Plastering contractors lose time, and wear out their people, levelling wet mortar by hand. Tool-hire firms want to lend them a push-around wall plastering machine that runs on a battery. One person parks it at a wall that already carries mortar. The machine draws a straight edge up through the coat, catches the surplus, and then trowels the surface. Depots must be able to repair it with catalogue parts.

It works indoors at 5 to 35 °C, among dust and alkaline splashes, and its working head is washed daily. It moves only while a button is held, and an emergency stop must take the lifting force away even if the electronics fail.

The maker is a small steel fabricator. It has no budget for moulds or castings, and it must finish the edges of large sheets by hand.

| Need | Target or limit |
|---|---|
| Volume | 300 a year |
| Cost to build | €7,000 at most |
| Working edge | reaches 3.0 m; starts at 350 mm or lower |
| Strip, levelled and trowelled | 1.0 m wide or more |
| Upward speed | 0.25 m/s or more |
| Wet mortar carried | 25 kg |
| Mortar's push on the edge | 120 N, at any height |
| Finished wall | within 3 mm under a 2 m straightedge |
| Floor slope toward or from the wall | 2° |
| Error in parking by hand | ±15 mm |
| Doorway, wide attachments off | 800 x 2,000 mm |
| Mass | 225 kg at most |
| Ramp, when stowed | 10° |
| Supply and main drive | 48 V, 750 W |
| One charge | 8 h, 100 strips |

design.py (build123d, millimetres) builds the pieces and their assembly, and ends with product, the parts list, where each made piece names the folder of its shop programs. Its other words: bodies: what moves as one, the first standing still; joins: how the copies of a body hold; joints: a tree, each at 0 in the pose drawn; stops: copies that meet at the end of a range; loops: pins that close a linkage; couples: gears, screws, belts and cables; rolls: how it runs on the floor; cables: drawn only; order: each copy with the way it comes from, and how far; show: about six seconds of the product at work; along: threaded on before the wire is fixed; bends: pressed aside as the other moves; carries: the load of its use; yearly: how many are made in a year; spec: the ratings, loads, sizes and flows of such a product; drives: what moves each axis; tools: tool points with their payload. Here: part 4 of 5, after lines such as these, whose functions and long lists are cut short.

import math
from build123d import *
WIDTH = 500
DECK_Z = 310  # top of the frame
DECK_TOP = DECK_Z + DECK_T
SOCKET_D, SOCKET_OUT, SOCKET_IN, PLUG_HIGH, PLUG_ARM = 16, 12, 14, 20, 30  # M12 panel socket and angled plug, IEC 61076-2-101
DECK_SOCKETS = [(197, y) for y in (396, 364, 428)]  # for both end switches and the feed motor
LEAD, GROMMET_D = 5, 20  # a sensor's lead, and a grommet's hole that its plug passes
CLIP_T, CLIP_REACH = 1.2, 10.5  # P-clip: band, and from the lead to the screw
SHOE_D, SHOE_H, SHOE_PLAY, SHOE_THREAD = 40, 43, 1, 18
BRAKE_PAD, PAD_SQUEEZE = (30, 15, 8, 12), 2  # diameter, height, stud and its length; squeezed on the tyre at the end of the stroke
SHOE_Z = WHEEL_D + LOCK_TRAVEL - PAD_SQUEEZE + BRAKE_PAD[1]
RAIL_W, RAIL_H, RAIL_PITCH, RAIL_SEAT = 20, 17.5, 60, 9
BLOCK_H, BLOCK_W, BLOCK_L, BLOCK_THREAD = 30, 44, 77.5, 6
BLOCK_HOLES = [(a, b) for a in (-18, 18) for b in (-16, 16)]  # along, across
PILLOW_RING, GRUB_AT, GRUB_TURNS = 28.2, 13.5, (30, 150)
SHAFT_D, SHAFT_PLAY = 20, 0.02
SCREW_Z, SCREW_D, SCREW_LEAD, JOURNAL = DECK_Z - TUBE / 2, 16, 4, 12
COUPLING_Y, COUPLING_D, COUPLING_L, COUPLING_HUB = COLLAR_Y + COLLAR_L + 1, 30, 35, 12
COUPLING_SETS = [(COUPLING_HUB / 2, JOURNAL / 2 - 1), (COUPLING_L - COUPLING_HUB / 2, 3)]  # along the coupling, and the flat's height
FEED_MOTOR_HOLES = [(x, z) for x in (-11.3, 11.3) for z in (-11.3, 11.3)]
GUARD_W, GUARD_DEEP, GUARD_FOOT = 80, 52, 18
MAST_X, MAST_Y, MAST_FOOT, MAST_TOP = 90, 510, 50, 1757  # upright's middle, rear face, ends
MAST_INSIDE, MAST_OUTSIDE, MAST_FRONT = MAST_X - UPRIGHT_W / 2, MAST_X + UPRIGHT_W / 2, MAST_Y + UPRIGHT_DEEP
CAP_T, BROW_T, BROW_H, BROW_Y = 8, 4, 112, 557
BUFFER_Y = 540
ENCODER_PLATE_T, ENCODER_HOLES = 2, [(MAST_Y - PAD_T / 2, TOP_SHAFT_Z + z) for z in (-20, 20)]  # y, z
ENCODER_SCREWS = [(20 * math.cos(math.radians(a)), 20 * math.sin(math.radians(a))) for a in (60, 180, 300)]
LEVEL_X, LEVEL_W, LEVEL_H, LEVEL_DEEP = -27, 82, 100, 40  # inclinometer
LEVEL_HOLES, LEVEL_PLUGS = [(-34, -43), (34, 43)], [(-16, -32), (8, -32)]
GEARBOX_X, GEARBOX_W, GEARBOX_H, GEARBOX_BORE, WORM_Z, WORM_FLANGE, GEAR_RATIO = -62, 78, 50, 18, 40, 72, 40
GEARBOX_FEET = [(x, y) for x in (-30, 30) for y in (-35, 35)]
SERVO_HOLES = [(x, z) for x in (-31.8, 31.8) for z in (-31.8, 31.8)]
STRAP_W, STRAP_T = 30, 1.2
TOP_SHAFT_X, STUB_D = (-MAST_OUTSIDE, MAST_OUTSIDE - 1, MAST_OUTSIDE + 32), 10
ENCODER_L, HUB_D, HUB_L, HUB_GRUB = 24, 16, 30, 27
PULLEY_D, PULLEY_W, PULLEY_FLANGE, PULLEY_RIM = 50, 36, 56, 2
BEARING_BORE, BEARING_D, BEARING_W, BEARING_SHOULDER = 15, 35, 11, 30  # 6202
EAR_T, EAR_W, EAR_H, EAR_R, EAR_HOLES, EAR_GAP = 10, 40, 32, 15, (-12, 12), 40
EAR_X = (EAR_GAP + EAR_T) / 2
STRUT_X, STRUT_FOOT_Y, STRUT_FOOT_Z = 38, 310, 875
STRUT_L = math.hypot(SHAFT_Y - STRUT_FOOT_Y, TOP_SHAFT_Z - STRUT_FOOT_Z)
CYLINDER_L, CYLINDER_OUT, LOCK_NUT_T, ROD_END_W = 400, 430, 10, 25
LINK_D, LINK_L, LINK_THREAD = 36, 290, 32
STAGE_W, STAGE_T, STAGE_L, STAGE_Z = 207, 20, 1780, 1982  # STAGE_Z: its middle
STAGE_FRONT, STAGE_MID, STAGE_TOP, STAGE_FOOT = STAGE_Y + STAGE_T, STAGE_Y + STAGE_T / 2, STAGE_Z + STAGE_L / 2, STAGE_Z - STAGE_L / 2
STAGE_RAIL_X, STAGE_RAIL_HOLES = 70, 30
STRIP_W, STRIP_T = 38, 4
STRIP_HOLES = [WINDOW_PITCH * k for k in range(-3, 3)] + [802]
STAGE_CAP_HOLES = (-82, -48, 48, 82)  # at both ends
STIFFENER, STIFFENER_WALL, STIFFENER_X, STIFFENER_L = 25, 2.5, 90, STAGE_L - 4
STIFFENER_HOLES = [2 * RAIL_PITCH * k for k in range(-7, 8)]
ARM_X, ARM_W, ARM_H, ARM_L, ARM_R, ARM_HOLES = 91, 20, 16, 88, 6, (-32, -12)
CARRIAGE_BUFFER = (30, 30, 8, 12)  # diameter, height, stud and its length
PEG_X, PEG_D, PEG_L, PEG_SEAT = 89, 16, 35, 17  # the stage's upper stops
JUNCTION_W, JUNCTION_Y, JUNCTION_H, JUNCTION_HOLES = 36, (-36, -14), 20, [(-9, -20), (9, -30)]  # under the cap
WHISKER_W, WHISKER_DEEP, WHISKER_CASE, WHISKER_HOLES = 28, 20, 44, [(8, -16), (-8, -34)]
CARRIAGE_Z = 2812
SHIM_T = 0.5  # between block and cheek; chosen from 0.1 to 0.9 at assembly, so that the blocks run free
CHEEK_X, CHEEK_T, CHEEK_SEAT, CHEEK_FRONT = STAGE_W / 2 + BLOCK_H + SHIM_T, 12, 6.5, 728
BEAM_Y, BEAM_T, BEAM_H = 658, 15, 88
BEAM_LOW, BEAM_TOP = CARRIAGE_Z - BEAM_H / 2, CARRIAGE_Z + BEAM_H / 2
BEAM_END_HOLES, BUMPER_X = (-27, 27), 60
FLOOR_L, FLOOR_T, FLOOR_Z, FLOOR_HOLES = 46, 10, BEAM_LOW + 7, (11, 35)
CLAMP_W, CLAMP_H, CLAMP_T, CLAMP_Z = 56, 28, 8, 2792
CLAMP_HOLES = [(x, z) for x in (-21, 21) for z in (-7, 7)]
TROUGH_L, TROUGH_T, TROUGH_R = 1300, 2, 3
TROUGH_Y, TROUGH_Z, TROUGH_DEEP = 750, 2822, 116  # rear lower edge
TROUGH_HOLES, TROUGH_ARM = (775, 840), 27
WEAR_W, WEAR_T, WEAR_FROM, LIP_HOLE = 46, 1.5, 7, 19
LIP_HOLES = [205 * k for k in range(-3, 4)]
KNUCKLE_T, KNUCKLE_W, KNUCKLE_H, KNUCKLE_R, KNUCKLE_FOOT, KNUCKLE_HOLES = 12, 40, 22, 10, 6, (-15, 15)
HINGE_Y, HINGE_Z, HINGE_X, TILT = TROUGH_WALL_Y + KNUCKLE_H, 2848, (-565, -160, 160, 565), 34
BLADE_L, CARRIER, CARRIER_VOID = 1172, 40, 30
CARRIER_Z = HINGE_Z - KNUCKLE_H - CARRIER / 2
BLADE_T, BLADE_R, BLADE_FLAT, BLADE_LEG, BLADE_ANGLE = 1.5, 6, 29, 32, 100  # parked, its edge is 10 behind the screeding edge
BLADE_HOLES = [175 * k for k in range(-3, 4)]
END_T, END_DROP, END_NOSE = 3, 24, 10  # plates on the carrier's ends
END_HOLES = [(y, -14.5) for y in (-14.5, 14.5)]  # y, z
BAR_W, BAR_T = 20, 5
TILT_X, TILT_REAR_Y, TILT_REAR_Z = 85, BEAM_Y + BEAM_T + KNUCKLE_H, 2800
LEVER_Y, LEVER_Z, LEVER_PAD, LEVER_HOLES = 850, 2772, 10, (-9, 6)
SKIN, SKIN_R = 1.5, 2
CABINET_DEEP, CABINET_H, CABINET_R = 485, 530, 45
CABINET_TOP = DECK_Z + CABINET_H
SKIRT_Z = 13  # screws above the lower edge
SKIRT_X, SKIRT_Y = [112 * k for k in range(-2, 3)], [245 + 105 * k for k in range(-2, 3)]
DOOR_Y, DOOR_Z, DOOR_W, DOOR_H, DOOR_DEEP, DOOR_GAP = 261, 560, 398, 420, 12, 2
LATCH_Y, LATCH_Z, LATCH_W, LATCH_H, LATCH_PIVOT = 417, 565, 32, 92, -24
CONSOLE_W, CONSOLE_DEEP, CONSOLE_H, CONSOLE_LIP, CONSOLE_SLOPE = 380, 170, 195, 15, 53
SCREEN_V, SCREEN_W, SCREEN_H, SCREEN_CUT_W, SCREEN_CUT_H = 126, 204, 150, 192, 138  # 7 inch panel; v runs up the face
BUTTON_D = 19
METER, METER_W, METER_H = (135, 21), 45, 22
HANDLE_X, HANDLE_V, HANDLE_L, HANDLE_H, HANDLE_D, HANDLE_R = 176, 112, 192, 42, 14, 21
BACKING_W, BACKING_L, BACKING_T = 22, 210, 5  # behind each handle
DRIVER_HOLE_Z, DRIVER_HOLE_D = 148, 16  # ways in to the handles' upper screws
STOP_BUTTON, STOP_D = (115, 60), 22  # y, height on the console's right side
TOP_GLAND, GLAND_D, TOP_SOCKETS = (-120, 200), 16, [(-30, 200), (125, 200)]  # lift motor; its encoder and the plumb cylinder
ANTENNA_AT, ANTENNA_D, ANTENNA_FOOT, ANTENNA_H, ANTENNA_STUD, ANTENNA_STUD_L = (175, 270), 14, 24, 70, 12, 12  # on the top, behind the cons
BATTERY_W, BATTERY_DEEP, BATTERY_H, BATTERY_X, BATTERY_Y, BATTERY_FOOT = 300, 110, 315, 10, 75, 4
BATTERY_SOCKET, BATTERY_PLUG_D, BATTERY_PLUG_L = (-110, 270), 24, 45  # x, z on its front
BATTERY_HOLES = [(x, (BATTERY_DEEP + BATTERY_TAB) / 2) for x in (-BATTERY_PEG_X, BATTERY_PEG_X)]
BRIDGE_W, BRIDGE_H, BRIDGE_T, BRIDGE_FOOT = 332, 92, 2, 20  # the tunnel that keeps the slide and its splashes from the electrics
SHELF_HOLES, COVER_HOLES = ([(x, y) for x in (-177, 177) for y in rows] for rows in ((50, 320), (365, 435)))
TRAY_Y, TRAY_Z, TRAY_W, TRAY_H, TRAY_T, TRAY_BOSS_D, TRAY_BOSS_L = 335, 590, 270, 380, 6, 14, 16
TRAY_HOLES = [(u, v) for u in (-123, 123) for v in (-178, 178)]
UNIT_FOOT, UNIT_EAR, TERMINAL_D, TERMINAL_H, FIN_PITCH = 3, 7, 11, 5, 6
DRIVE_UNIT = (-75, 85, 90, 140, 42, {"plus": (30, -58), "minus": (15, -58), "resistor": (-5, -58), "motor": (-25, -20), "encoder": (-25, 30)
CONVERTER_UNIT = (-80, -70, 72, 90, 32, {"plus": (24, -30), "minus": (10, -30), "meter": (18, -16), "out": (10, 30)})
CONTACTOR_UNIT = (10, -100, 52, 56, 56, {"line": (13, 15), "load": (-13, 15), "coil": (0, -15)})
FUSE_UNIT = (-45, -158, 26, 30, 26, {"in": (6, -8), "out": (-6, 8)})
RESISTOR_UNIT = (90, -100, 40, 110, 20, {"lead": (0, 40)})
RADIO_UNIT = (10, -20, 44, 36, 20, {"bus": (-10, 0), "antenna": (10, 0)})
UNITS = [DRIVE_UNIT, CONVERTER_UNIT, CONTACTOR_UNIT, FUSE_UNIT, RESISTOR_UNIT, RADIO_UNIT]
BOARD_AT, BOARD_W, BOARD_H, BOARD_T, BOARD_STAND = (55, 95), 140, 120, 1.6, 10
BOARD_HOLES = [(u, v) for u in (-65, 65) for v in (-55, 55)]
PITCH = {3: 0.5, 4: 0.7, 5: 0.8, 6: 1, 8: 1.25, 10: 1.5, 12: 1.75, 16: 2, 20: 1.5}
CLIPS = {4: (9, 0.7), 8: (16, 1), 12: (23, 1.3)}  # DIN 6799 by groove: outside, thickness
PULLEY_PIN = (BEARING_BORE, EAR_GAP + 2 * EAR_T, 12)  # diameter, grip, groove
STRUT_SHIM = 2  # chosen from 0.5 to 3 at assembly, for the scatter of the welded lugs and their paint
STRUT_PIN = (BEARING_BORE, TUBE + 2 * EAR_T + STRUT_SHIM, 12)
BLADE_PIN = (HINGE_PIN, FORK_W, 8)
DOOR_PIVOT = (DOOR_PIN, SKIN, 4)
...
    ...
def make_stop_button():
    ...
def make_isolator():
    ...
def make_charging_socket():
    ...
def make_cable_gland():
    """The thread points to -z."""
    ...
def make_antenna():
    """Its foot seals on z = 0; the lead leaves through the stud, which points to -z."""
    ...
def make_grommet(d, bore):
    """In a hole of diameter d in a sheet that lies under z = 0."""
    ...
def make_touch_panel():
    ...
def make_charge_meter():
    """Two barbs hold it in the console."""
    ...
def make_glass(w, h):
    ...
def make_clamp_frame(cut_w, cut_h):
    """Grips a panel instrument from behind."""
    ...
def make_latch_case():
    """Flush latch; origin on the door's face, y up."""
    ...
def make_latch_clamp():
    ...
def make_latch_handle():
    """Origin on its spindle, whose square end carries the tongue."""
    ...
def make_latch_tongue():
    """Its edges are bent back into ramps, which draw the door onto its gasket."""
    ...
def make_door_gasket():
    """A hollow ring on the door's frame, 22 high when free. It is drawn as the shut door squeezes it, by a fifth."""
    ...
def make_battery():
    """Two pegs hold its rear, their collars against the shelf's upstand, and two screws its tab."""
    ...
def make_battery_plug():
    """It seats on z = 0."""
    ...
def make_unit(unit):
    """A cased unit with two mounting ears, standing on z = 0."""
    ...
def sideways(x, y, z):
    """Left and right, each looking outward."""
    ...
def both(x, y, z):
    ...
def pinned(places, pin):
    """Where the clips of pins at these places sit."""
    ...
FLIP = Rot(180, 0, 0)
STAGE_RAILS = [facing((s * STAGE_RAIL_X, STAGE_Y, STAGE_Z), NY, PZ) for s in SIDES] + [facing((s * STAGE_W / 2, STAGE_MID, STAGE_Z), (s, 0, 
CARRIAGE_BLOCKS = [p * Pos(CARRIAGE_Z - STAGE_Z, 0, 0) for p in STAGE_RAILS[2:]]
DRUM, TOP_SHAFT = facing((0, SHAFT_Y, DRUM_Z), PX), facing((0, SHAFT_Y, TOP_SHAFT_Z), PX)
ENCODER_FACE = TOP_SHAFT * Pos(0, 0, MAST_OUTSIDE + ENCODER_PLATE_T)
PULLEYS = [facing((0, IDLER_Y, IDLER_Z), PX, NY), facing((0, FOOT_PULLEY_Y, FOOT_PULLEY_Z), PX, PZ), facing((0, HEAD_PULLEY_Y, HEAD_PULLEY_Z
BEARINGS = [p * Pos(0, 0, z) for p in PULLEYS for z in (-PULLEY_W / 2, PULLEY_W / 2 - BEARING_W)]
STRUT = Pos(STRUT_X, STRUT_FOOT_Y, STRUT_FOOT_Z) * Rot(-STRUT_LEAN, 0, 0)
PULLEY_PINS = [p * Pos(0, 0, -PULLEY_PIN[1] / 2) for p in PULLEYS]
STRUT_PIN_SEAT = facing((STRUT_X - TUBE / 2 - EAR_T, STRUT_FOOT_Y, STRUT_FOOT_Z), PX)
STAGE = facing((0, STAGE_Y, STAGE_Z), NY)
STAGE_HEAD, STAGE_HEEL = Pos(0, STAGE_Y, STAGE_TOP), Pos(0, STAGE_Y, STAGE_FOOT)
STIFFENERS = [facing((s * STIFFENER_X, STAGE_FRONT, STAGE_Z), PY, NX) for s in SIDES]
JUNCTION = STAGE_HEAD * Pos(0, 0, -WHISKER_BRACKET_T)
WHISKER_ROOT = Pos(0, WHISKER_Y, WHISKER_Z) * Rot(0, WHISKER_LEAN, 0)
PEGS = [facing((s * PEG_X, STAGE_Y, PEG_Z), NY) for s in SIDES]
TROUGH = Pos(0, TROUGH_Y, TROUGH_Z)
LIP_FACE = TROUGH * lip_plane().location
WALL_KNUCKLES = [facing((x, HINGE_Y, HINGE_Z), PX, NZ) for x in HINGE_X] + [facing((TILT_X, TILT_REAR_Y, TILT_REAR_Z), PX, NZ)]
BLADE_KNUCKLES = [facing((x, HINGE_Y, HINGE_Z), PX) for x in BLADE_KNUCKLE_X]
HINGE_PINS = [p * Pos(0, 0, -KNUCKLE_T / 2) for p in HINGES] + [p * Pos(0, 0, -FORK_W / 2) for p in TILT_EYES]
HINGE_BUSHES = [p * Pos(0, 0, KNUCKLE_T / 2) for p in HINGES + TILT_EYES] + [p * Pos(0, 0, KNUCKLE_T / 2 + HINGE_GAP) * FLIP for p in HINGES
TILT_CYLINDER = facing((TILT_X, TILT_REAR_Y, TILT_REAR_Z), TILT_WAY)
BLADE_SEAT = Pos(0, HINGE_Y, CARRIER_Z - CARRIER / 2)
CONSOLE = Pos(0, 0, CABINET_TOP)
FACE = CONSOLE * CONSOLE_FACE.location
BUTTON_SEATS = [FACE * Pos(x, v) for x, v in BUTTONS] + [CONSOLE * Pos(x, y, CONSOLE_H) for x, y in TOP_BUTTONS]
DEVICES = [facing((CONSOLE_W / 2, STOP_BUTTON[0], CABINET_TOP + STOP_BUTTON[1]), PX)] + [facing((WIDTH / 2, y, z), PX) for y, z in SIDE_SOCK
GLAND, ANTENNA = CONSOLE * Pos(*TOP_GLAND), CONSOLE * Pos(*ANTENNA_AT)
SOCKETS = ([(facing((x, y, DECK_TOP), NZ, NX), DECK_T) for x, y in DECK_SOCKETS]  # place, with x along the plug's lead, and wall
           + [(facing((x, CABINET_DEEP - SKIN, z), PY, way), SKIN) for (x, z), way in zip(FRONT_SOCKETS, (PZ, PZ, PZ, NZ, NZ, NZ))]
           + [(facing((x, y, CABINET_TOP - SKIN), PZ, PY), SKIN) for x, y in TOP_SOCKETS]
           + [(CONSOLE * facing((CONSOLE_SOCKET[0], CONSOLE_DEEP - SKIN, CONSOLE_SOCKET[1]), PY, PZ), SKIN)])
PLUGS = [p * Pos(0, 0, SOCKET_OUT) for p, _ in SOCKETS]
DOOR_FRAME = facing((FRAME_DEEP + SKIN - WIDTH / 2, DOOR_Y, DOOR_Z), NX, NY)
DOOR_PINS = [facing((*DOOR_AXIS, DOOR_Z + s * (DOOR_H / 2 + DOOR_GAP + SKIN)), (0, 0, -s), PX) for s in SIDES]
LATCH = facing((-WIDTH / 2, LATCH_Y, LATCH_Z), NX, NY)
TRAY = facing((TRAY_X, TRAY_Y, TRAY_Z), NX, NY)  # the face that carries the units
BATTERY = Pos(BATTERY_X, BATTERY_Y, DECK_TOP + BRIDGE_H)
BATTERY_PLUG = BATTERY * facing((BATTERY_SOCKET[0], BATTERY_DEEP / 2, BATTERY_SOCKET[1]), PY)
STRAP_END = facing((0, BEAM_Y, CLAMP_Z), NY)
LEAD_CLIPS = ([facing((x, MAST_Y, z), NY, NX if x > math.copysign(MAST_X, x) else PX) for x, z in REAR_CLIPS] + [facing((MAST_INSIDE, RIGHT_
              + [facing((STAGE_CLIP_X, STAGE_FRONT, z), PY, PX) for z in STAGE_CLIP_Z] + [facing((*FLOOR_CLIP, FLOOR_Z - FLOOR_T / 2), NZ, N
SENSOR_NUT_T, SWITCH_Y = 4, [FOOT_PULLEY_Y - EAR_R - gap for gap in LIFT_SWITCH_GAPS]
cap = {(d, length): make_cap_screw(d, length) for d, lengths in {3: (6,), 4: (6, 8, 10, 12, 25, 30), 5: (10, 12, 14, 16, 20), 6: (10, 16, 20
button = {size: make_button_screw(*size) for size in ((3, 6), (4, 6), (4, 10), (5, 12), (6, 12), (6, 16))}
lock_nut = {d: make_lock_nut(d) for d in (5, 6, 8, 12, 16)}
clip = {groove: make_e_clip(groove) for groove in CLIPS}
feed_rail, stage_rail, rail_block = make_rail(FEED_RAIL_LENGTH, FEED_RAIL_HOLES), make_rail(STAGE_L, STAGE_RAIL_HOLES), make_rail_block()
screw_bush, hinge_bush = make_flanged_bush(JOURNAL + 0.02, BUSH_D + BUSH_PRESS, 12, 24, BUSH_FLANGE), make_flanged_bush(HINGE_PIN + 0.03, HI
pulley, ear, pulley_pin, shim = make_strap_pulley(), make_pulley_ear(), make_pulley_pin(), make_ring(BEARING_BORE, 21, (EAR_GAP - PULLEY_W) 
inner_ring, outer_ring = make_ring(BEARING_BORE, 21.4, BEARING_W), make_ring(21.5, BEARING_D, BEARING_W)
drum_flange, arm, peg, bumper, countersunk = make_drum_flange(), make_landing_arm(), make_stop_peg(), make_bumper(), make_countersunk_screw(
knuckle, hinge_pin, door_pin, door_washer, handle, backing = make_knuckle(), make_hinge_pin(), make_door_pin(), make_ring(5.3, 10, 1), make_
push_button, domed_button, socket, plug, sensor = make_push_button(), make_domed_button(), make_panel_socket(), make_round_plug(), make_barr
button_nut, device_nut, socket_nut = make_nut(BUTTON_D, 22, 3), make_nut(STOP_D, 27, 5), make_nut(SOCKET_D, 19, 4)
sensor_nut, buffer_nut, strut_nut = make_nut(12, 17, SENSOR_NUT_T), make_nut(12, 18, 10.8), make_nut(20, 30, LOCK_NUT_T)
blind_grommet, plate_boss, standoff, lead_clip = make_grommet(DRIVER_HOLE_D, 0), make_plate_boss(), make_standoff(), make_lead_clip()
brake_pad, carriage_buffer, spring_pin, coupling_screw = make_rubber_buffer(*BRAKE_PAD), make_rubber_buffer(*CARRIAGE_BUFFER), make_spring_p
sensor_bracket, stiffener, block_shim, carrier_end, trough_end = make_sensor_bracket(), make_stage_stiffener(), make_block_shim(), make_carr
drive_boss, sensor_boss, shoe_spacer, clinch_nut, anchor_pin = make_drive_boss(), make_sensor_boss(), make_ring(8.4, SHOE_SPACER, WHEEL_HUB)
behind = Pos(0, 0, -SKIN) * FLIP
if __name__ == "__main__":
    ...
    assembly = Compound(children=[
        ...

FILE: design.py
        TOP_SHAFT * Pos(0, 0, STRUT_X + ROD_END_W / 2) * make_shaft_spacer(),  # Shaft spacer-1
        TOP_SHAFT * Pos(0, 0, MAST_OUTSIDE) * make_encoder_plate(),  # Encoder plate-1
        *[facing((MAST_OUTSIDE + ENCODER_PLATE_T, y, z), PX) * cap[5, 10] for y, z in ENCODER_HOLES],  # Encoder plate screw
        ENCODER_FACE * make_encoder(),  # Encoder-1
        ENCODER_FACE * Pos(0, 0, 0.1) * make_encoder_hub(),  # Encoder hub-1
        ENCODER_FACE * facing((0, (STUB_D - SHAFT_PLAY) / 2 + 3, HUB_GRUB + 0.1), PY) * make_set_screw(3, 3),  # Hub grub screw-1
        *[TOP_SHAFT * Pos(u, v, MAST_OUTSIDE) * FLIP * cap[3, 6] for u, v in ENCODER_SCREWS],  # Encoder screw
        *[p * pulley for p in PULLEYS],  # Strap pulley
        *[p * outer_ring for p in BEARINGS],  # Pulley outer ring
        *[p * inner_ring for p in BEARINGS],  # Pulley inner ring
        *[p * Pos(0, 0, z) * shim for p in PULLEYS for z in (-EAR_GAP / 2, PULLEY_W / 2)],  # Pulley shim
        *[p * Pos(0, 0, s * EAR_X) * ear for p in PULLEYS for s in SIDES],  # Pulley ear
        *[p * pulley_pin for p in PULLEY_PINS],  # Pulley pin
        *[p * clip[12] for p in pinned(PULLEY_PINS, PULLEY_PIN) + pinned([STRUT_PIN_SEAT], STRUT_PIN)],  # Pulley clip
        *[p * facing((u, -EAR_H - CAP_T, s * EAR_X), NY) * cap[6, 16] for p in PULLEYS[::2] for s in SIDES for u in EAR_HOLES],  # Ear screw
        *[PULLEYS[1] * facing((u, -EAR_H - STAGE_T, s * EAR_X), NY) * cap[6, 30] for s in SIDES for u in EAR_HOLES],  # Foot ear screw

        STRUT_PIN_SEAT * make_strut_pin(),  # Strut pin-1
        STRUT_PIN_SEAT * Pos(0, 0, STRUT_PIN[1] - STRUT_SHIM) * make_ring(BEARING_BORE, 21, STRUT_SHIM),  # Strut shim-1
        STRUT * make_plumb_cylinder(),  # Plumb cylinder-1
        STRUT * make_plumb_rod(),  # Plumb rod-1
        STRUT * Pos(0, 0, CYLINDER_OUT + LOCK_NUT_T) * make_strut_link(),  # Strut link-1
        *[STRUT * Pos(0, 0, CYLINDER_OUT + z) * strut_nut for z in (0, LOCK_NUT_T + LINK_L)],  # Strut nut
        STRUT * Pos(0, 0, STRUT_L) * make_rod_end(),  # Rod end-1
        TOP_SHAFT * Pos(0, 0, STRUT_X - ROD_END_W / 2) * make_ring(SHAFT_D, 28, ROD_END_W),  # Rod end ring-1

        STAGE * make_stage_plate(),  # Stage plate-1
        *[p * stage_rail for p in STAGE_RAILS],  # Stage rail
        *[p * Pos(x, 0, RAIL_SEAT) * cap[5, 20] for p in STAGE_RAILS for x in along(RAIL_PITCH, STAGE_RAIL_HOLES)],  # Stage rail screw
        *[p * stiffener for p in STIFFENERS],  # Stage stiffener
        *[p * Pos(0, y, STIFFENER_WALL) * cap[5, 12] for p in STIFFENERS for y in STIFFENER_HOLES],  # Stiffener screw
        STAGE_HEEL * make_stage_foot(),  # Stage foot-1
        *[STAGE_HEEL * Pos(x, STAGE_T / 2, -CAP_T) * FLIP * cap[6, 20] for x in STAGE_CAP_HOLES],  # Stage foot screw
        *[p * carriage_buffer for p in both(BUMPER_X, BEAM_Y + BEAM_T / 2, STAGE_FOOT)],  # Carriage buffer
        STAGE * make_strap_strip(),  # Strap strip-1
        *[STAGE * Pos(0, y, STRIP_T - 0.1) * countersunk for y in STRIP_HOLES],  # Strip screw
        STAGE_HEAD * make_stage_cap(),  # Stage cap-1
        *[STAGE_HEAD * Pos(x, STAGE_T / 2, CAP_T) * cap[6, 20] for x in STAGE_CAP_HOLES],  # Stage cap screw
        *[STAGE_HEAD * Pos(s * ARM_X, 0, 0) * arm for s in SIDES],  # Landing arm
        *[STAGE_HEAD * Pos(s * ARM_X, y, CAP_T) * cap[6, 35] for s in SIDES for y in ARM_HOLES],  # Arm screw
        *[STAGE_HEAD * Pos(s * ARM_X, y, -ARM_H) * FLIP * lock_nut[6] for s in SIDES for y in ARM_HOLES],  # Arm nut
        *[p * peg for p in PEGS],  # Stop peg
        *[p * Pos(0, 0, PEG_SEAT) * cap[6, 30] for p in PEGS],  # Peg screw
        STAGE_HEAD * make_whisker_bracket(),  # Whisker bracket-1
        JUNCTION * make_junction_box(),  # Junction box-1
        *[JUNCTION * Pos(x, y, -JUNCTION_H) * FLIP * cap[4, 30] for x, y in JUNCTION_HOLES],  # Junction screw
        WHISKER_ROOT * make_whisker_switch(),  # Whisker switch-1
        WHISKER_ROOT * make_whisker_spring(),  # Whisker spring-1
        WHISKER_ROOT * make_whisker_tip(),  # Whisker tip-1
        *[WHISKER_ROOT * facing((u, -WHISKER_DEEP / 2, v), NY) * cap[4, 25] for u, v in WHISKER_HOLES],  # Whisker screw

        *[p * rail_block for p in CARRIAGE_BLOCKS],  # Carriage block
        *[p * Pos(0, 0, BLOCK_H) * block_shim for p in CARRIAGE_BLOCKS],  # Block shim
        Pos(-CHEEK_X, STAGE_MID, CARRIAGE_Z) * make_left_cheek(),  # Left cheek-1
        Pos(CHEEK_X, STAGE_MID, CARRIAGE_Z) * make_right_cheek(),  # Right cheek-1
        *[p * Pos(a, b, BLOCK_H + SHIM_T + CHEEK_SEAT) * cap[5, 12] for p in CARRIAGE_BLOCKS for a, b in BLOCK_HOLES],  # Cheek screw
        Pos(0, BEAM_Y, CARRIAGE_Z) * make_carriage_beam(),  # Carriage beam-1
        *[p * cap[6, 16] for z in BEAM_END_HOLES for p in sideways(CHEEK_X + CHEEK_SEAT, BEAM_Y + BEAM_T / 2, CARRIAGE_Z + z)],  # Beam screw
        Pos(0, BEAM_Y + BEAM_T, FLOOR_Z) * make_carriage_floor(),  # Carriage floor-1
        *[p * cap[5, 16] for y in FLOOR_HOLES for p in sideways(CHEEK_X + CHEEK_SEAT, BEAM_Y + BEAM_T + y, FLOOR_Z)],  # Floor screw
        *[p * bumper for p in both(BUMPER_X, BEAM_Y + BEAM_T / 2, BEAM_TOP)],  # Carriage bumper
        STRAP_END * make_strap_end(),  # Strap end-1
        STRAP_END * facing((-STRAP_W / 2, *END_LOOP), PX) * anchor_pin,  # Anchor pin-2
        STRAP_END * Pos(0, 0, 2 * STRAP_T) * make_strap_clamp(),  # Strap clamp-1
        *[facing((x, BEAM_Y + BEAM_T, CLAMP_Z + z), PY) * cap[6, 25] for x, z in CLAMP_HOLES],  # Strap clamp screw

        TROUGH * make_trough(),  # Trough-1
        *[facing((x, TROUGH_Y, TROUGH_Z), PX) * trough_end for x in (-TROUGH_L / 2, TROUGH_L / 2 - TROUGH_T)],  # Trough end
        *[p * button[6, 12] for y in TROUGH_HOLES for p in both(CHEEK_X + CHEEK_T / 2, y, TROUGH_Z + TROUGH_T)],  # Trough screw
        LIP_FACE * make_wear_strip(),  # Wear strip-1
        *[LIP_FACE * Pos(x, LIP_HOLE, WEAR_T) * button[5, 12] for x in LIP_HOLES],  # Wear strip screw
        *[LIP_FACE * Pos(x, LIP_HOLE, -TROUGH_T) * FLIP * lock_nut[5] for x in LIP_HOLES],  # Wear strip nut
        *[p * knuckle for p in WALL_KNUCKLES],  # Fixed knuckle
        *[p * facing((u, KNUCKLE_FOOT - KNUCKLE_H, 0), PY) * cap[5, 16] for p in WALL_KNUCKLES for u in KNUCKLE_HOLES],  # Fixed knuckle screw
        *[p * facing((u, -KNUCKLE_H - TROUGH_T, 0), NY) * lock_nut[5] for p in WALL_KNUCKLES[:4] for u in KNUCKLE_HOLES],  # Knuckle nut
        *[p * knuckle for p in BLADE_KNUCKLES],  # Blade knuckle
        *[p * facing((u, KNUCKLE_FOOT - KNUCKLE_H, 0), PY) * cap[5, 12] for p in BLADE_KNUCKLES for u in KNUCKLE_HOLES],  # Blade knuckle screw
        *[p * hinge_bush for p in HINGE_BUSHES],  # Hinge bush
        *[p * hinge_pin for p in HINGE_PINS],  # Hinge pin
        *[p * clip[8] for p in pinned(HINGE_PINS, BLADE_PIN)],  # Hinge clip
        Pos(0, HINGE_Y, CARRIER_Z) * make_blade_carrier(),  # Blade carrier-1
        *[facing((x, HINGE_Y, CARRIER_Z), PX) * carrier_end for x in (-BLADE_L / 2 - END_T, BLADE_L / 2)],  # Carrier end
        *[p * button[4, 10] for y, z in END_HOLES for p in sideways(BLADE_L / 2 + END_T, HINGE_Y + y, CARRIER_Z + z)],  # Carrier end screw
        BLADE_SEAT * make_finishing_blade(),  # Finishing blade-1
        BLADE_SEAT * Pos(0, 0, -BLADE_T - BAR_T) * make_clamp_bar(),  # Clamp bar-1
        *[BLADE_SEAT * Pos(x, 0, -BLADE_T - BAR_T) * FLIP * button[5, 12] for x in BLADE_HOLES],  # Blade screw
        facing((TILT_X, LEVER_Y, LEVER_Z), PX) * make_tilt_lever(),  # Tilt lever-1
        *[facing((TILT_X, HINGE_Y - CARRIER / 2 - LEVER_PAD, CARRIER_Z + z), NY) * cap[5, 16] for z in LEVER_HOLES],  # Lever screw
        TILT_CYLINDER * make_tilt_cylinder(),  # Tilt cylinder-1
        TILT_CYLINDER * make_tilt_rod(),  # Tilt rod-1

        *[p * lead_clip for p in LEAD_CLIPS],  # Lead clip
        *[p * Pos(CLIP_REACH, 0, 2 * CLIP_T) * button[3, 6] for p in LEAD_CLIPS],  # Clip screw

        Pos(0, 0, DECK_TOP) * make_battery_shelf(),  # Battery shelf-1
        Pos(0, 0, DECK_TOP) * make_slide_cover(),  # Slide cover-1
        *[Pos(x, y, DECK_TOP + BRIDGE_T) * cap[4, 6] for x, y in SHELF_HOLES + COVER_HOLES],  # Tunnel screw
        *[BATTERY * Pos(x, y, -BRIDGE_T) * FLIP * clinch_nut for x, y in BATTERY_HOLES],  # Battery nut
        BATTERY * make_battery(),  # Battery-1
        *[BATTERY * Pos(x, y, BATTERY_FOOT) * cap[6, 10] for x, y in BATTERY_HOLES],  # Battery screw

        BATTERY_PLUG * make_battery_plug(),  # Battery plug-1

        Pos(0, 0, DECK_Z) * make_cabinet_wrap(),  # Cabinet wrap-1
        facing((0, SKIN, DECK_Z), NY) * make_rear_panel(),  # Rear panel-1
        facing((0, CABINET_DEEP, DECK_Z), NY) * make_front_panel(),  # Front panel-1
        *[facing((x, 0, DECK_Z + SKIRT_Z), NY) * button[4, 6] for x in SKIRT_X],  # Cabinet screw
        *[facing((s * WIDTH / 2, y, DECK_Z + SKIRT_Z), (s, 0, 0)) * button[4, 6] for s in SIDES for y in SKIRT_Y],  # Cabinet screw
        Pos(STRUT_X, STRUT_FOOT_Y, CABINET_TOP) * make_post_boot(),  # Post boot-1
        DOOR_FRAME * make_door_frame(),  # Door frame-1
        DOOR_FRAME * make_door_gasket(),  # Door gasket-1
        facing((-WIDTH / 2, DOOR_Y, DOOR_Z), PX) * make_door(),  # Door-1
        *[p * door_pin for p in DOOR_PINS],  # Door pin
        *[p * clip[4] for p in pinned(DOOR_PINS, DOOR_PIVOT)],  # Door clip
        *[p * Pos(0, 0, CLIPS[4][1]) * door_washer for p in pinned(DOOR_PINS, DOOR_PIVOT)],  # Door washer
        LATCH * make_latch_case(),  # Latch case-1
        LATCH * make_latch_clamp(),  # Latch clamp-1
        LATCH * Pos(0, LATCH_PIVOT) * make_latch_handle(),  # Latch handle-1
        LATCH * Pos(0, LATCH_PIVOT) * make_latch_tongue(),  # Latch tongue-1
        CONSOLE * make_console(),  # Console-1
        CONSOLE * make_console_shell(),  # Console shell-1
        *[FACE * Pos(s * HANDLE_X, HANDLE_V) * handle for s in SIDES],  # Handle
        *[FACE * Pos(s * HANDLE_X, HANDLE_V) * behind * backing for s in SIDES],  # Handle backing
        *[FACE * Pos(s * HANDLE_X, HANDLE_V + e * HANDLE_L / 2, -BACKING_T) * behind * button[6, 16] for s in SIDES for e in SIDES],  # Handle screw
        *[CONSOLE * facing((s * HANDLE_X, CONSOLE_DEEP, DRIVER_HOLE_Z), PY) * blind_grommet for s in SIDES],  # Blind grommet
        FACE * Pos(0, SCREEN_V) * make_touch_panel(),  # Touch panel-1
        FACE * Pos(0, SCREEN_V) * make_glass(154, 90),  # Touch screen-1
        FACE * Pos(0, SCREEN_V) * make_clamp_frame(SCREEN_CUT_W, SCREEN_CUT_H),  # Panel clamp-1
        FACE * Pos(*METER) * make_charge_meter(),  # Charge meter-1
        FACE * Pos(*METER) * make_glass(30, 14),  # Meter display-1
        *[p * push_button for p in BUTTON_SEATS[:8]],  # Push button
        *[p * domed_button for p in BUTTON_SEATS[8:]],  # Domed button
        *[p * behind * button_nut for p in BUTTON_SEATS],  # Button nut
        DEVICES[0] * make_stop_button(),  # Stop button-1
        DEVICES[1] * make_isolator(),  # Isolator-1
        DEVICES[2] * make_charging_socket(),  # Charging socket-1
        *[p * behind * device_nut for p in DEVICES],  # Device nut
        GLAND * make_cable_gland(),  # Cable gland-1
        GLAND * behind * make_nut(GLAND_D, 22, 5),  # Gland nut-1
        ANTENNA * make_antenna(),  # Antenna-1
        ANTENNA * behind * make_nut(ANTENNA_STUD, 17, 4),  # Antenna nut-1
        facing((GUARD_W / 2, DECK_SOCKETS[2][1], SCREW_Z), PX) * make_grommet(GROMMET_D, LEAD),  # Grommet-1
        *[p * socket for p, _ in SOCKETS],  # Panel socket
        *[p * Pos(0, 0, wall) * Rot(0, 0, 90) * socket_nut for p, wall in SOCKETS],  # Socket nut
        *[p * plug for p in PLUGS],  # Lead plug

        *[TRAY * Pos(u, v, -TRAY_T - TRAY_BOSS_L) * plate_boss for u, v in TRAY_HOLES],  # Plate boss
        TRAY * Pos(0, 0, -TRAY_T) * make_electrical_plate(),  # Electrical plate-1
        *[TRAY * Pos(u, v) * cap[5, 12] for u, v in TRAY_HOLES],  # Plate screw
        TRAY * Pos(*DRIVE_UNIT[:2]) * make_unit(DRIVE_UNIT),  # Servo drive-1
        TRAY * Pos(*CONVERTER_UNIT[:2]) * make_unit(CONVERTER_UNIT),  # Converter-1
        TRAY * Pos(*CONTACTOR_UNIT[:2]) * make_unit(CONTACTOR_UNIT),  # Contactor-1
        TRAY * Pos(*FUSE_UNIT[:2]) * make_unit(FUSE_UNIT),  # Fuse holder-1
        TRAY * Pos(*RESISTOR_UNIT[:2]) * make_unit(RESISTOR_UNIT),  # Braking resistor-1
        TRAY * Pos(*RADIO_UNIT[:2]) * make_unit(RADIO_UNIT),  # Radio receiver-1
        *[TRAY * Pos(u, v, UNIT_FOOT) * cap[4, 8] for unit in UNITS for u, v in unit_screws(unit)],  # Unit screw
        *[TRAY * Pos(*BOARD_AT) * Pos(u, v) * standoff for u, v in BOARD_HOLES],  # Standoff
        TRAY * Pos(*BOARD_AT, BOARD_STAND) * make_controller_board(),  # Controller board-1
        *[TRAY * Pos(*BOARD_AT) * Pos(u, v, BOARD_STAND + BOARD_T) * cap[3, 6] for u, v in BOARD_HOLES],  # Board screw
    ])


# ---------------------------------------------------------------- product

def copies(name, *numbers):
    return [f"{name}-{k}" for k in numbers]


def run(name, last, first=1):
    return copies(name, *range(first, last + 1))


def one(*names):
    return [f"{name}-1" for name in names]


def made(material, finish, *names):
    return {name: {"folder": name.lower().replace(" ", "_"), "material": material, "finish": finish} for name in names}


def standard(size, *names, finish="blackened steel"):
    return {name: {"bought": size, "finish": finish} for name in names}


def thread(male, d, start, end, pitch=None):
    return {"male": male, "d": d, "pitch": pitch or PITCH[d], "from": list(start), "to": list(end)}


def bought(what, material, finish, grams, *threads):
    return {"bought": what, "material": material, "finish": finish, "grams": grams, **({"threads": list(threads)} if threads else {})}


STEEL, SHEET, ALLOY, STAINLESS = "mild steel S235", "steel DC01", "aluminium 6061-T6", "stainless steel 304"
BLACK, YELLOW, ZINC, BRIGHT, BLACK_ANODISE = "#161618 paint", "#f0b010 paint", "zinc steel", "aluminium", "#18181a anodise"
COAT = "#b4b6b8 paint"  # epoxy powder on the head's aluminium; threads, bores and the faces beside them are masked
WHEEL = "polyurethane wheel 200 x 50, ribbed centre, ball-bearing, 300 kg"
CASTOR = "stem swivel castor fork for a 200 wheel, M16 stem, 300 kg"
LOCK = "electric cylinder 24 V 1.5 A, 750 N, 6 mm/s, stroke 10, self-locking, end switches with signal output"
FEED_GUIDE = "profile rail and carriages 20, standard, 380 long, 17.8 kN"
STAGE_GUIDE = "profile rail and carriages 20, standard, 1780 long, 17.8 kN, double wipers"
LEAD_SCREW = "lead screw Tr16x4 with machined ends and flanged bronze nut"
GEAR_MOTOR = "planetary gear motor 42 mm, 24 V 3 A, 110 rpm, 2.7 N m, encoder"
PILLOW = "housed ball bearing P204, cast foot, bore 20, sealed, with grease nipple"
GEARBOX = "worm gearbox 040, 40:1, bore 18, servo flange 80, lip seals"
SERVO_MOTOR = "brushless servo motor 48 V 750 W 20 A, 3000 rpm, 2.4 N m, spring-applied brake 24 V 3.2 N m, multiturn absolute encoder"
ENCODER = "hollow-shaft encoder 24 V, 1000 lines, bore 10, with stator coupling, IP65"
CYLINDER = "electric cylinder 24 V 3 A, 3000 N, 4 mm/s, stroke 32, self-locking, potentiometer and end switches"
ROD_END = "ball-bearing rod end M20 x 1.5, male, bore 20, sealed"
TILTER = "electric cylinder 24 V 1.5 A, 350 N, 25 mm/s, stroke 50, IP66, self-locking, potentiometer and end switches"
WHISKER = "wobble-stick limit switch 24 V, 1 NC, IP67"
LATCH_UNIT = "flush cabinet latch with turning handle and key"
PANEL_UNIT, METER_UNIT = "operator terminal with 7 inch touch display, 24 V 8 W, RS-485", "battery charge meter 48 V, snap-in"
STRAP = "woven HMPE webbing band 30 x 1.2, alkali-proof, 15 kN"
BATTERY_UNIT = "lithium iron phosphate battery 48 V 35 Ah, with protection board, thermistor, 60 A fuse, handles and keyed plug"
M12_PLUG = "keyed angled circular connector M12, moulded on its lead, IP67"
SPRING_PIN = "slotted spring pin ISO 8752 4 x 24, heavy duty, 11.24 kN"
BLOCK_THREADS = [thread(False, 5, (a, b, BLOCK_H), (a, b, BLOCK_H - BLOCK_THREAD)) for a, b in BLOCK_HOLES]

PIECES = {
    **made(STEEL, BLACK, "Rear tube", "Side tube", "Cross tube", "Leg cheek", "Leg top", "Leg web", "Castor sleeve", "Screw boss", "Deck", "Rail bar", "Strut post", "Post lug",
           "Slide plate", "Feed motor bracket", "Left upright", "Right upright", "Mast foot", "Mast tie", "Mast rung", "Instrument plate", "Mast brow", "Mast cap",
           "Left seat", "Right seat", "Bearing pad", "Encoder pad", "Drive boss", "Sensor boss", "Pivot pin", "Encoder plate", "Whisker bracket", "Stage stiffener"),
    **made("structural steel S355", BLACK, "Gearbox bracket", "Stage cap", "Stage foot"),
    **made(SHEET, BLACK, "Feed guard"),
    **made(STEEL, "blackened steel", "Pulley ear"),
    **made(STEEL, ZINC, "Brake shoe", "Thrust collar", "Sensor bracket", "Drum flange", "Stop peg", "Strap clamp"),
    **made(STEEL, YELLOW, "Plate boss", "Handle backing"),
    **made("steel C45", ZINC, "Drum"),
    **made("steel C45", "blackened steel", "Drum shaft", "Top shaft", "Pulley pin", "Strut pin"),
    **made(SHEET, YELLOW, "Cabinet wrap", "Rear panel", "Front panel", "Door frame", "Door", "Console", "Console shell"),
    **made("galvanised steel DX51D", ZINC, "Battery shelf", "Slide cover"),
    **made(STAINLESS, "stainless steel", "Feed knob", "Hinge pin", "Door pin", "Handle", "Block shim", "Trough", "Trough end"),
    **made("stainless spring steel 301", "stainless steel", "Wear strip", "Finishing blade"),
    **made("rubber EPDM", "black rubber", "Post boot"),
    **made(ALLOY, BRIGHT, "Nut block", "Electrical plate", "Strap strip", "Landing arm"),
    **made(ALLOY, COAT, "Left cheek", "Right cheek", "Carriage beam", "Carriage floor", "Clamp bar", "Tilt lever", "Carrier end"),
    **made(ALLOY, "#9a9280 anodise", "Stage plate"),
    **made(ALLOY, BLACK_ANODISE, "Top roller", "Shaft spacer", "Strap pulley", "Strut link"),
    **made("aluminium 6063-T6", COAT, "Blade carrier"),
    **made("FR4", "green", "Controller board"),
    "Fixed knuckle": {"folder": "knuckle", "material": ALLOY, "finish": COAT},
    "Blade knuckle": {"folder": "knuckle", "material": ALLOY, "finish": COAT},

    "Castor stem": bought(CASTOR, "steel", "blackened steel", 380, thread(True, 16, (0, 0, 44), (0, 0, 74))),
    "Castor fork": bought(CASTOR, "steel", BLACK, 1250),
    "Wheel centre": bought(WHEEL, "cast iron", "#2c2c2e paint", 1900),
    "Tyre": bought(WHEEL, "polyurethane", "#f07c1e rubber", 480),
    "Wheel bearings": bought(WHEEL, "bearing steel", "blackened steel", 250),
    "Lock motor": bought(LOCK, "steel and zinc", BLACK, 480),
    "Lock tube": bought(LOCK, "aluminium", BRIGHT, 120),
    "Lock cap": bought(LOCK, "PA6", "black plastic", 25),
    "Lock rod": bought(LOCK, "stainless steel", "chrome", 200, thread(True, 10, (0, 0, SHOE_Z + SHOE_H - DECK_Z), (0, 0, SHOE_Z + SHOE_H - DECK_Z - 15))),
    "Shoe spacer": bought("steel spacer tube 8.4 x 12 x 60", "steel", ZINC, 27),
    "Brake pad": bought("rubber buffer 30 x 15, 70 Shore A, stud M8", "rubber NR", "black rubber", 25, thread(True, BRAKE_PAD[2], (0, 0, 0), (0, 0, -BRAKE_PAD[3]))),
    "Coupling pin": bought(SPRING_PIN, "spring steel", "blackened steel", 1.4),
    "Pillow pin": bought(SPRING_PIN, "spring steel", "blackened steel", 1.4),
    "Feed coupling": bought("Oldham coupling 30 x 35, bores 12 and 8, 7 N m, for 2 mm of offset and 2 degrees", "aluminium", BRIGHT, 50,
                            *[thread(False, 5, (0, COUPLING_D / 2, z), (0, flat + 1, z)) for z, flat in COUPLING_SETS]),
    "Feed rail": bought(FEED_GUIDE, "bearing steel", "ground steel", 840),
    "Feed block": bought(FEED_GUIDE, "bearing steel", "ground steel", 300, *BLOCK_THREADS),
    "Stage rail": bought(STAGE_GUIDE, "bearing steel", "ground steel", 3930),
    "Mast block": bought(STAGE_GUIDE, "bearing steel", "blackened steel", 300, *BLOCK_THREADS),
    "Carriage block": bought(STAGE_GUIDE, "bearing steel", "blackened steel", 300, *BLOCK_THREADS),
    "Feed screw": bought(LEAD_SCREW, "steel C45", "steel", 310),
    "Feed nut": bought(LEAD_SCREW, "bronze", "bronze", 150),
    "Screw bush": bought("flanged sintered bush 12 x 18 x 12, flange 24 x 3", "sintered bronze", "bronze", 16),
    "Feed motor": bought(GEAR_MOTOR, "steel and zinc", "steel", 700, *[thread(False, 4, (x, y, 0), (x, y, -8)) for x, y in FEED_MOTOR_HOLES]),
    "Feed motor shaft": bought(GEAR_MOTOR, "steel C45", "steel", 12),
    "Pillow block": bought(PILLOW, "cast iron", "#3c4434 paint", 590),
    "Pillow ring": bought(PILLOW, "bearing steel 100Cr6", "bright steel", 72,
                          *[thread(False, 6, *[(r * cos(a), r * sin(a), GRUB_AT) for r in (PILLOW_RING / 2, SHAFT_D / 2)]) for a in GRUB_TURNS]),
    "Stage buffer": bought("stop screw M12 with urethane buffer", "steel", "blackened steel", 60, thread(True, 12, (0, 0, -20), (0, 0, 45))),
    "End switch": bought("inductive switch M12, 24 V, PNP, 8 mm on all metals, IP67", "brass", "nickel", 35, thread(True, 12, (0, 0, 0), (0, 0, -58), 1)),
    "Wall sensor": bought("laser distance sensor M12, 24 V, 0 to 10 V, IP67", "brass", "blackened steel", 35, thread(True, 12, (0, 0, 0), (0, 0, -58), 1)),
    "Sensor nut": bought("panel nut M12 x 1", "brass", "nickel", 4, thread(False, 12, (0, 0, 0), (0, 0, SENSOR_NUT_T), 1)),
    "Inclinometer": bought("two-axis inclinometer 24 V, 0.01 degree, RS-485, in an IP67 junction box", "aluminium", BLACK, 420,
                           *[thread(False, 12, (u, v, LEVEL_DEEP), (u, v, LEVEL_DEEP - 8), 1) for u, v in LEVEL_PLUGS]),
    "Inclinometer plug": bought(M12_PLUG, "brass", "nickel", 22, thread(True, 12, (0, 0, 0), (0, 0, -8), 1)),
    "Lead plug": bought(M12_PLUG, "brass and PUR", "black plastic", 22, thread(True, 12, (0, 0, 0), (0, 0, -8), 1)),
    "Panel socket": bought("keyed panel connector M12 with leads, rear mounting M16 x 1.5, IP67", "brass", "nickel", 18,
                           thread(True, SOCKET_D, (0, 0, 0), (0, 0, SOCKET_OUT), 1.5), thread(False, 12, (0, 0, SOCKET_OUT), (0, 0, SOCKET_OUT - 9), 1)),
    "Socket nut": bought("panel nut M16 x 1.5", "brass", "nickel", 4, thread(False, SOCKET_D, (0, 0, 0), (0, 0, 4), 1.5)),
    "Junction box": bought("potted sensor junction box, 3 ways, IP67", "PBT", "black plastic", 25),
    "Gearbox": bought(GEARBOX, "aluminium", "#b4b6b8 paint", 1500, *[thread(False, 6, (x, y, -GEARBOX_H), (x, y, 11 - GEARBOX_H)) for x, y in GEARBOX_FEET],
                      *[thread(False, 6, (x, -WORM_FLANGE, WORM_Z + z), (x, 10 - WORM_FLANGE, WORM_Z + z)) for x, z in SERVO_HOLES]),
    "Gearbox output": bought(GEARBOX, "bronze on steel", "blackened steel", 500),
    "Gearbox worm": bought(GEARBOX, "case-hardened steel", "steel", 300),
    "Lift motor": bought(SERVO_MOTOR, "aluminium and steel", BLACK, 2700),
    "Lift rotor": bought(SERVO_MOTOR, "steel", "steel", 700),
    "Gearbox key": bought("parallel key DIN 6885 A 6 x 6 x 50", "steel C45", "steel", 14),
    "Drum key": bought("parallel key DIN 6885 A 6 x 6 x 28", "steel C45", "steel", 8),
    "Wound strap": {**bought(STRAP + ", the turns on the drum", "fabric", "#e8e6e0 fabric", 150), "flexible": True},
    "Strap end": bought(STRAP + ", the sewn end", "fabric", "#e8e6e0 fabric", 3),
    "Encoder": bought(ENCODER, "aluminium", BLACK, 140, *[thread(False, 3, (u, v, 0), (u, v, 6)) for u, v in ENCODER_SCREWS]),
    "Encoder hub": bought(ENCODER, "stainless steel", "blackened steel", 28, thread(False, 3, (0, HUB_D / 2, HUB_GRUB), (0, STUB_D / 2, HUB_GRUB))),
    "Pulley shim": bought("shim ring 15 x 21 x 2, steel, DIN 988", "steel", "steel", 3),
    "Strut shim": bought("shim ring 15 x 21 x 2, steel, DIN 988", "steel", "steel", 3),
    "Plumb cylinder": bought(CYLINDER, "aluminium and steel", BLACK, 2100),
    "Plumb rod": bought(CYLINDER, "steel", "blackened steel", 650, thread(True, 20, (0, 0, CYLINDER_OUT), (0, 0, CYLINDER_OUT + 38))),
    "Rod end": bought(ROD_END, "steel", "blackened steel", 300, thread(True, 20, (0, 0, -32), (0, 0, -78))),
    "Rod end ring": bought(ROD_END, "bearing steel", "steel", 55),
    "Whisker switch": bought(WHISKER, "zinc", BLACK, 70),
    "Whisker spring": bought(WHISKER, "stainless spring steel", "stainless steel", 4),
    "Whisker tip": bought(WHISKER, "PA6", "#f09050 plastic", 6),
    "Carriage bumper": bought("polyurethane buffer 15 x 16, 90 Shore A, stud M6", "polyurethane", "black rubber", 8, thread(True, 6, (0, 0, 0), (0, 0, -10))),
    "Carriage buffer": bought("rubber buffer 30 x 30, stud M8", "rubber NR", "black rubber", 38, thread(True, CARRIAGE_BUFFER[2], (0, 0, 0), (0, 0, -CARRIAGE_BUFFER[3]))),
    "Hinge bush": bought("flanged plain bush 10 x 12 x 10, flange 18, plastic", "acetal (POM)", "black plastic", 1),
    "Tilt cylinder": bought(TILTER, "aluminium and steel", BLACK, 380),
    "Tilt rod": bought(TILTER, "stainless steel", "stainless steel", 110),
    "Battery": bought(BATTERY_UNIT, "cased cells", "#24426e paint", 16000,
                      thread(False, BATTERY_PLUG_D, *[(BATTERY_SOCKET[0], BATTERY_DEEP / 2 - deep, BATTERY_SOCKET[1]) for deep in (0, 13)], 1.5)),
    "Battery plug": bought("keyed circular power connector, 2 poles, 60 V 50 A, touch-proof", "PA6", "black plastic", 60, thread(True, BATTERY_PLUG_D, (0, 0, 0), (0, 0, -12), 1.5)),
    "Door gasket": bought("self-adhesive hollow door seal 14 x 22, joined to a ring", "rubber EPDM", "black rubber", 110),
    "Latch case": bought(LATCH_UNIT, "zinc", "chrome", 110),
    "Latch clamp": bought(LATCH_UNIT, "steel", ZINC, 20),
    "Latch handle": bought(LATCH_UNIT, "zinc", "chrome", 26),
    "Latch tongue": bought(LATCH_UNIT, "steel", ZINC, 14),
    "Blind grommet": bought("blind rubber grommet 16", "rubber EPDM", "black rubber", 1),
    "Grommet": bought("split rubber grommet for a 20 mm hole, 20 x 5, 1.5 mm panel", "rubber EPDM", "black rubber", 2),
    "Lead clip": bought("nylon P-clip 5 mm, 10 wide, M4, black", "PA6", "black plastic", 0.6),
    "Touch panel": bought(PANEL_UNIT, "ABS", "#2a2a2c plastic", 480),
    "Touch screen": bought(PANEL_UNIT, "glass", "#8e9a92 plastic", 60),
    "Panel clamp": bought(PANEL_UNIT, "steel", ZINC, 50),
    "Charge meter": bought(METER_UNIT, "ABS", "black plastic", 16),
    "Meter display": bought(METER_UNIT, "glass", "#20c8a0 plastic", 2),
    "Push button": bought("sealed stainless push button, 19 mm hole, flat head, 1 NO, 24 V 2 A", STAINLESS, "stainless steel", 25, thread(True, BUTTON_D, (0, 0, 0), (0, 0, -14), 1)),
    "Domed button": bought("sealed stainless push button, 19 mm hole, domed head, 1 NO, 24 V 2 A", STAINLESS, "stainless steel", 30, thread(True, BUTTON_D, (0, 0, 0), (0, 0, -12), 1)),
    "Button nut": bought("panel nut M19 x 1", "brass", "nickel", 4, thread(False, BUTTON_D, (0, 0, 0), (0, 0, 3), 1)),
    "Stop button": bought("emergency stop button 22 mm, 30 mm head, twist release, 2 NC, 10 A", "PA6", "red plastic", 50, thread(True, STOP_D, (0, 0, 0), (0, 0, -14), 1.5)),
    "Isolator": bought("battery isolator switch 60 V 63 A, 22 mm hole", "PA6", "black plastic", 120, thread(True, STOP_D, (0, 0, 0), (0, 0, -14), 1.5)),
    "Charging socket": bought("charging socket 60 V 15 A with cap and fuse, 22 mm hole", "zinc", "nickel", 50, thread(True, STOP_D, (0, 0, 0), (0, 0, -14), 1.5)),
    "Device nut": bought("panel nut M22 x 1.5", "PA6", "grey plastic", 3, thread(False, STOP_D, (0, 0, 0), (0, 0, 5), 1.5)),
    "Cable gland": bought("black nylon cable gland, thread M16 x 1.5, for cable to 10 mm", "PA6", "black plastic", 7, thread(True, GLAND_D, (0, 0, 0), (0, 0, -8), 1.5)),
    "Gland nut": bought("lock nut M16 x 1.5, nylon", "PA6", "black plastic", 2, thread(False, GLAND_D, (0, 0, 0), (0, 0, 5), 1.5)),
    "Servo drive": bought("servo drive 48 V, 25 A, limited to 30 A peak, 24 V logic, STO and limit inputs, RS-485, brake output, with precharge", "aluminium", BLACK, 750),
    "Converter": bought("DC-DC converter 48 V to 24 V 15 A, with 10 A input fuse", "aluminium", BRIGHT, 400),
    "Contactor": bought("DC contactor 60 V 80 A, coil 24 V 4 W, with auxiliary contact", "PA6", "black plastic", 330),
    "Fuse holder": bought("fuse holder with 40 A 58 V fuse", "PBT", "black plastic", 45),
    "Braking resistor": bought("braking resistor 10 ohm 150 W, aluminium case, with thermostat", "aluminium", "brass", 210),
    "Radio receiver": bought("radio remote receiver 24 V, 433 MHz, RS-485, SMA socket for an external antenna", "ABS", "grey plastic", 45),
    "Antenna": bought("stub antenna 433 MHz, through-hole mount M12 x 1, IP67, with RG174 lead and SMA plug", "ABS", "black plastic", 35,
                      thread(True, ANTENNA_STUD, (0, 0, 0), (0, 0, -ANTENNA_STUD_L), 1)),
    "Antenna nut": bought("panel nut M12 x 1", "brass", "nickel", 4, thread(False, ANTENNA_STUD, (0, 0, 0), (0, 0, 4), 1)),
    "Standoff": bought("hexagon standoff M3 x 10, male and female", "brass", "brass", 2, thread(True, 3, (0, 0, 0), (0, 0, -6)), thread(False, 3, (0, 0, BOARD_STAND), (0, 0, BOARD_STAND - 7))),

    # Screws without a nylon nut are set with medium thread locker; those of the head, which is washed daily, are stainless.
    **standard("ISO4762 M3x6", "Encoder screw", "Board screw"),
    **standard("ISO4762 M4x6", "Tunnel screw"),
    **standard("ISO4762 M4x8", "Unit screw", "Motor bracket screw"),
    **standard("ISO4762 M4x10", "Feed motor screw"),
    **standard("ISO4762 M4x12", "Inclinometer screw"),
    **standard("ISO4762 M4x25", "Whisker screw"),
    **standard("ISO4762 M4x30", "Junction screw"),
    **standard("ISO4762 M5x10", "Sensor bracket screw", "Encoder plate screw"),
    **standard("ISO4762 M5x12", "Plate screw"),
    **standard("ISO4762 M5x12", "Cheek screw", "Stiffener screw", "Blade knuckle screw", finish="stainless steel"),
    **standard("ISO4762 M5x14", "Mast block screw"),
    **standard("ISO4762 M5x16", "Feed rail screw", "Feed nut screw"),
    **standard("ISO4762 M5x16", "Floor screw", "Fixed knuckle screw", "Lever screw", finish="stainless steel"),
    **standard("ISO4762 M5x20", "Lock screw", "Slide screw", "Stage rail screw"),
    **standard("ISO4762 M6x10", "Battery screw"),
    **standard("ISO4762 M6x16", "Gearbox screw", "Lift motor screw", "Ear screw"),
    **standard("ISO4762 M6x16", "Beam screw", finish="stainless steel"),
    **standard("ISO4762 M6x20", "Stage cap screw"),
    **standard("ISO4762 M6x20", "Stage foot screw", finish="stainless steel"),
    **standard("ISO4762 M6x25", "Nut block screw"),
    **standard("ISO4762 M6x25", "Strap clamp screw", finish="stainless steel"),
    **standard("ISO4762 M6x30", "Foot ear screw", "Peg screw"),
    **standard("ISO4762 M6x35", "Arm screw", finish="stainless steel"),
    **standard("ISO4762 M8x85", "Shoe bolt"),
    **standard("ISO4762 M10x30", "Pillow bolt", finish=ZINC),
    **standard("ISO4762 M12x90", "Axle bolt"),
    **standard("ISO4017 M8x16", "Gearbox bracket bolt", finish=ZINC),
    **standard("ISO7380 M3x6", "Clip screw"),
    **standard("ISO7380 M4x6", "Cabinet screw", "Guard screw", finish="stainless steel"),
    **standard("ISO7380 M4x10", "Drum flange screw"),
    **standard("ISO7380 M4x10", "Carrier end screw", finish="stainless steel"),
    **standard("ISO7380 M5x12", "Wear strip screw", "Blade screw", finish="stainless steel"),
    **standard("ISO7380 M6x16", "Handle screw", finish="stainless steel"),
    **standard("ISO7380 M6x12", "Trough screw", finish="stainless steel"),
    **standard("ISO10642 M4x12", "Strip screw"),
    **standard("ISO4026 M3x3", "Hub grub screw"),
    **standard("ISO4026 M6x6", "Pillow grub screw"),
    **standard("ISO4026 M5x10", "Coupling set screw"),
    **standard("ISO4026 M5x12", "Knob set screw"),
    **standard("ISO4026 M6x12", "Roller set screw"),
    **standard("ISO4026 M6x16", "Drum set screw"),
    **standard("ISO7040 M5", "Wear strip nut", "Knuckle nut", finish="stainless steel"),
    **standard("ISO7040 M6", "Arm nut", finish="stainless steel"),
    **standard("ISO7040 M8", "Shoe nut"),
    **standard("ISO7040 M12", "Axle nut"),
    **standard("ISO7040 M16", "Castor nut", finish=ZINC),
    **standard("ISO4032 M12", "Buffer nut"),
    **standard("ISO4035 M20x1.5", "Strut nut"),
    **standard("ISO7089 M10", "Pillow washer", finish=ZINC),
    **standard("CLINCH M6", "Battery nut", finish=ZINC),
    **standard("NYLON M5", "Door washer", finish="white plastic"),
    **standard("ISO2338 6x30", "Anchor pin", finish="steel"),
    **standard("DIN6799 4", "Door clip"),
    **standard("DIN6799 8", "Hinge clip", finish="stainless steel"),
    **standard("DIN6799 12", "Pulley clip"),
    **standard("BEARING 6202", "Pulley outer ring", "Pulley inner ring", finish="steel"),
}
PIECES["Mast cap"]["threads"] = [thread(False, 12, (s * MAST_X, BUFFER_Y - MAST_Y, CAP_T), (s * MAST_X, BUFFER_Y - MAST_Y, 0)) for s in SIDES]
PIECES["Strut link"]["threads"] = [thread(False, 20, (0, 0, 0), (0, 0, LINK_THREAD)), thread(False, 20, (0, 0, LINK_L), (0, 0, LINK_L - LINK_THREAD))]


# ---- What moves as one
MAST_WELDMENT = one("Left upright", "Right upright", "Mast foot", "Mast tie", "Mast rung", "Instrument plate", "Mast brow", "Mast cap") + run("Left seat", 2) + run("Right seat", 2) + run("Bearing pad", 2) + run("Pivot pin", 2)
MAST_WELDMENT += one("Encoder pad") + run("Drive boss", 3) + run("Sensor boss", 4)
CORNERS = ("left front", "right front", "left rear", "right rear")
HANDS = ("left", "right")


def pulley_mount(k):
    return copies("Pulley pin", k) + copies("Pulley clip", k) + [f"Pulley {name}-{n}" for name in ("inner ring", "shim", "ear") for n in (2 * k - 1, 2 * k)]


BODIES = {
    "chassis": one("Rear tube"),
    **{f"{hand} castor": copies("Castor fork", k) + [f"{name}-{k + 2}" for name in ("Wheel bearings", "Axle bolt", "Axle nut")] for k, hand in enumerate(HANDS, 1)},
    **{f"{corner} wheel": [f"Wheel centre-{k}", f"Tyre-{k}"] for k, corner in enumerate(CORNERS, 1)},
    **{f"{hand} lock": [f"Lock rod-{k}", f"Brake shoe-{k}", f"Brake pad-{k}"] for k, hand in enumerate(HANDS, 1)},
    "feed screw": one("Feed screw", "Feed knob", "Knob set screw", "Thrust collar", "Coupling pin", "Feed coupling", "Feed motor shaft") + run("Coupling set screw", 2),
    "slide": one("Slide plate", "Nut block", "Feed nut") + run("Feed block", 4) + run("Slide screw", 16) + run("Nut block screw", 4) + run("Feed nut screw", 4)
    + run("Pillow block", 2) + run("Pillow washer", 4) + run("Pillow bolt", 4) + run("Pillow pin", 4) + one("Strut post", "Post boot", "Strut pin", "Strut shim") + run("Post lug", 2) + ["Pulley clip-4"],
    "mast": MAST_WELDMENT + run("Pillow ring", 2) + run("Pillow grub screw", 4) + run("Pillow block", 5, 3) + run("Pillow washer", 10, 5) + run("Pillow bolt", 10, 5) + run("Mast block", 4) + run("Mast block screw", 16)
    + run("Stage buffer", 2) + run("Buffer nut", 2) + run("Sensor bracket screw", 4) + copies("End switch", 3, 4) + run("Sensor nut", 8, 5) + run("Sensor nut", 14, 11) + run("Inclinometer screw", 2) + run("Inclinometer plug", 2)
    + run("Sensor bracket", 2) + run("Wall sensor", 2) + run("Pillow pin", 8, 5) + one("Inclinometer", "Gearbox bracket", "Gearbox", "Lift motor", "Encoder plate", "Encoder") + run("Gearbox bracket bolt", 3) + run("Gearbox screw", 4)
    + run("Lift motor screw", 4) + run("Encoder plate screw", 2) + run("Encoder screw", 3) + pulley_mount(1) + run("Ear screw", 4) + run("Lead clip", 11) + run("Clip screw", 11),
    "lift rotor": one("Lift rotor", "Gearbox worm"),
    "drum": one("Gearbox output", "Drum shaft", "Gearbox key", "Drum key", "Drum", "Drum set screw", "Wound strap", "Anchor pin") + run("Drum flange", 2) + run("Drum flange screw", 8) + ["Pillow ring-5"] + run("Pillow grub screw", 10, 9),
    "top shaft": one("Top shaft", "Top roller", "Roller set screw", "Shaft spacer", "Encoder hub", "Hub grub screw", "Rod end ring") + copies("Pillow ring", 3, 4) + run("Pillow grub screw", 8, 5),
    **{name: copies("Strap pulley", k) + copies("Pulley outer ring", 2 * k - 1, 2 * k) for k, name in enumerate(("idler", "foot pulley", "head pulley"), 1)},
    "strut": one("Plumb cylinder"),
    "strut rod": one("Plumb rod", "Strut link", "Rod end") + run("Strut nut", 2),
    "stage": one("Stage plate", "Strap strip", "Stage cap", "Whisker switch", "Whisker spring", "Whisker tip") + run("Stage rail", 4) + run("Stage rail screw", 4 * STAGE_RAIL_HOLES) + run("Strip screw", 7)
    + run("Stage cap screw", 4) + run("Landing arm", 2) + run("Arm screw", 4) + run("Arm nut", 4) + run("Stop peg", 2) + run("Peg screw", 2) + run("Whisker screw", 2) + pulley_mount(2) + pulley_mount(3)
    + run("Ear screw", 8, 5) + run("Foot ear screw", 4) + run("Lead clip", 14, 12) + run("Clip screw", 14, 12) + run("Stage stiffener", 2) + run("Stiffener screw", 2 * len(STIFFENER_HOLES))
    + one("Stage foot", "Whisker bracket", "Junction box") + run("Stage foot screw", 4) + run("Carriage buffer", 2) + run("Junction screw", 2) + ["End switch-5"] + run("Sensor nut", 10, 9),
    "carriage": one("Left cheek", "Right cheek", "Carriage beam", "Carriage floor", "Strap end", "Strap clamp", "Trough", "Wear strip") + run("Trough end", 2) + run("Carriage block", 2) + run("Cheek screw", 8) + run("Beam screw", 4)
    + run("Floor screw", 4) + run("Carriage bumper", 2) + run("Strap clamp screw", 4) + run("Trough screw", 4) + run("Wear strip screw", 7) + run("Wear strip nut", 7) + run("Fixed knuckle", 5)
    + run("Fixed knuckle screw", 10) + run("Knuckle nut", 8) + run("Hinge bush", 5) + run("Hinge pin", 4) + run("Hinge clip", 4) + run("Block shim", 2) + ["Anchor pin-2", "Lead clip-15", "Clip screw-15"],
    "blade": one("Blade carrier", "Finishing blade", "Clamp bar", "Tilt lever") + run("Blade knuckle", 4) + run("Blade knuckle screw", 8) + run("Blade screw", 7) + run("Lever screw", 2) + run("Hinge bush", 10, 6)
    + run("Carrier end", 2) + run("Carrier end screw", 4),
    "tilt cylinder": ["Tilt cylinder-1", "Hinge pin-5", "Hinge clip-5"],
    "tilt rod": ["Tilt rod-1", "Hinge pin-6", "Hinge clip-6"],
    "door": one("Door", "Latch case", "Latch clamp"),
    "latch": one("Latch handle", "Latch tongue"),
}


def joined(how, base, *others):
    return [[base, other, how] for other in others]


def paired(how, firsts, seconds):
    return [[a, b, how] for a, b in zip(firsts, seconds)]
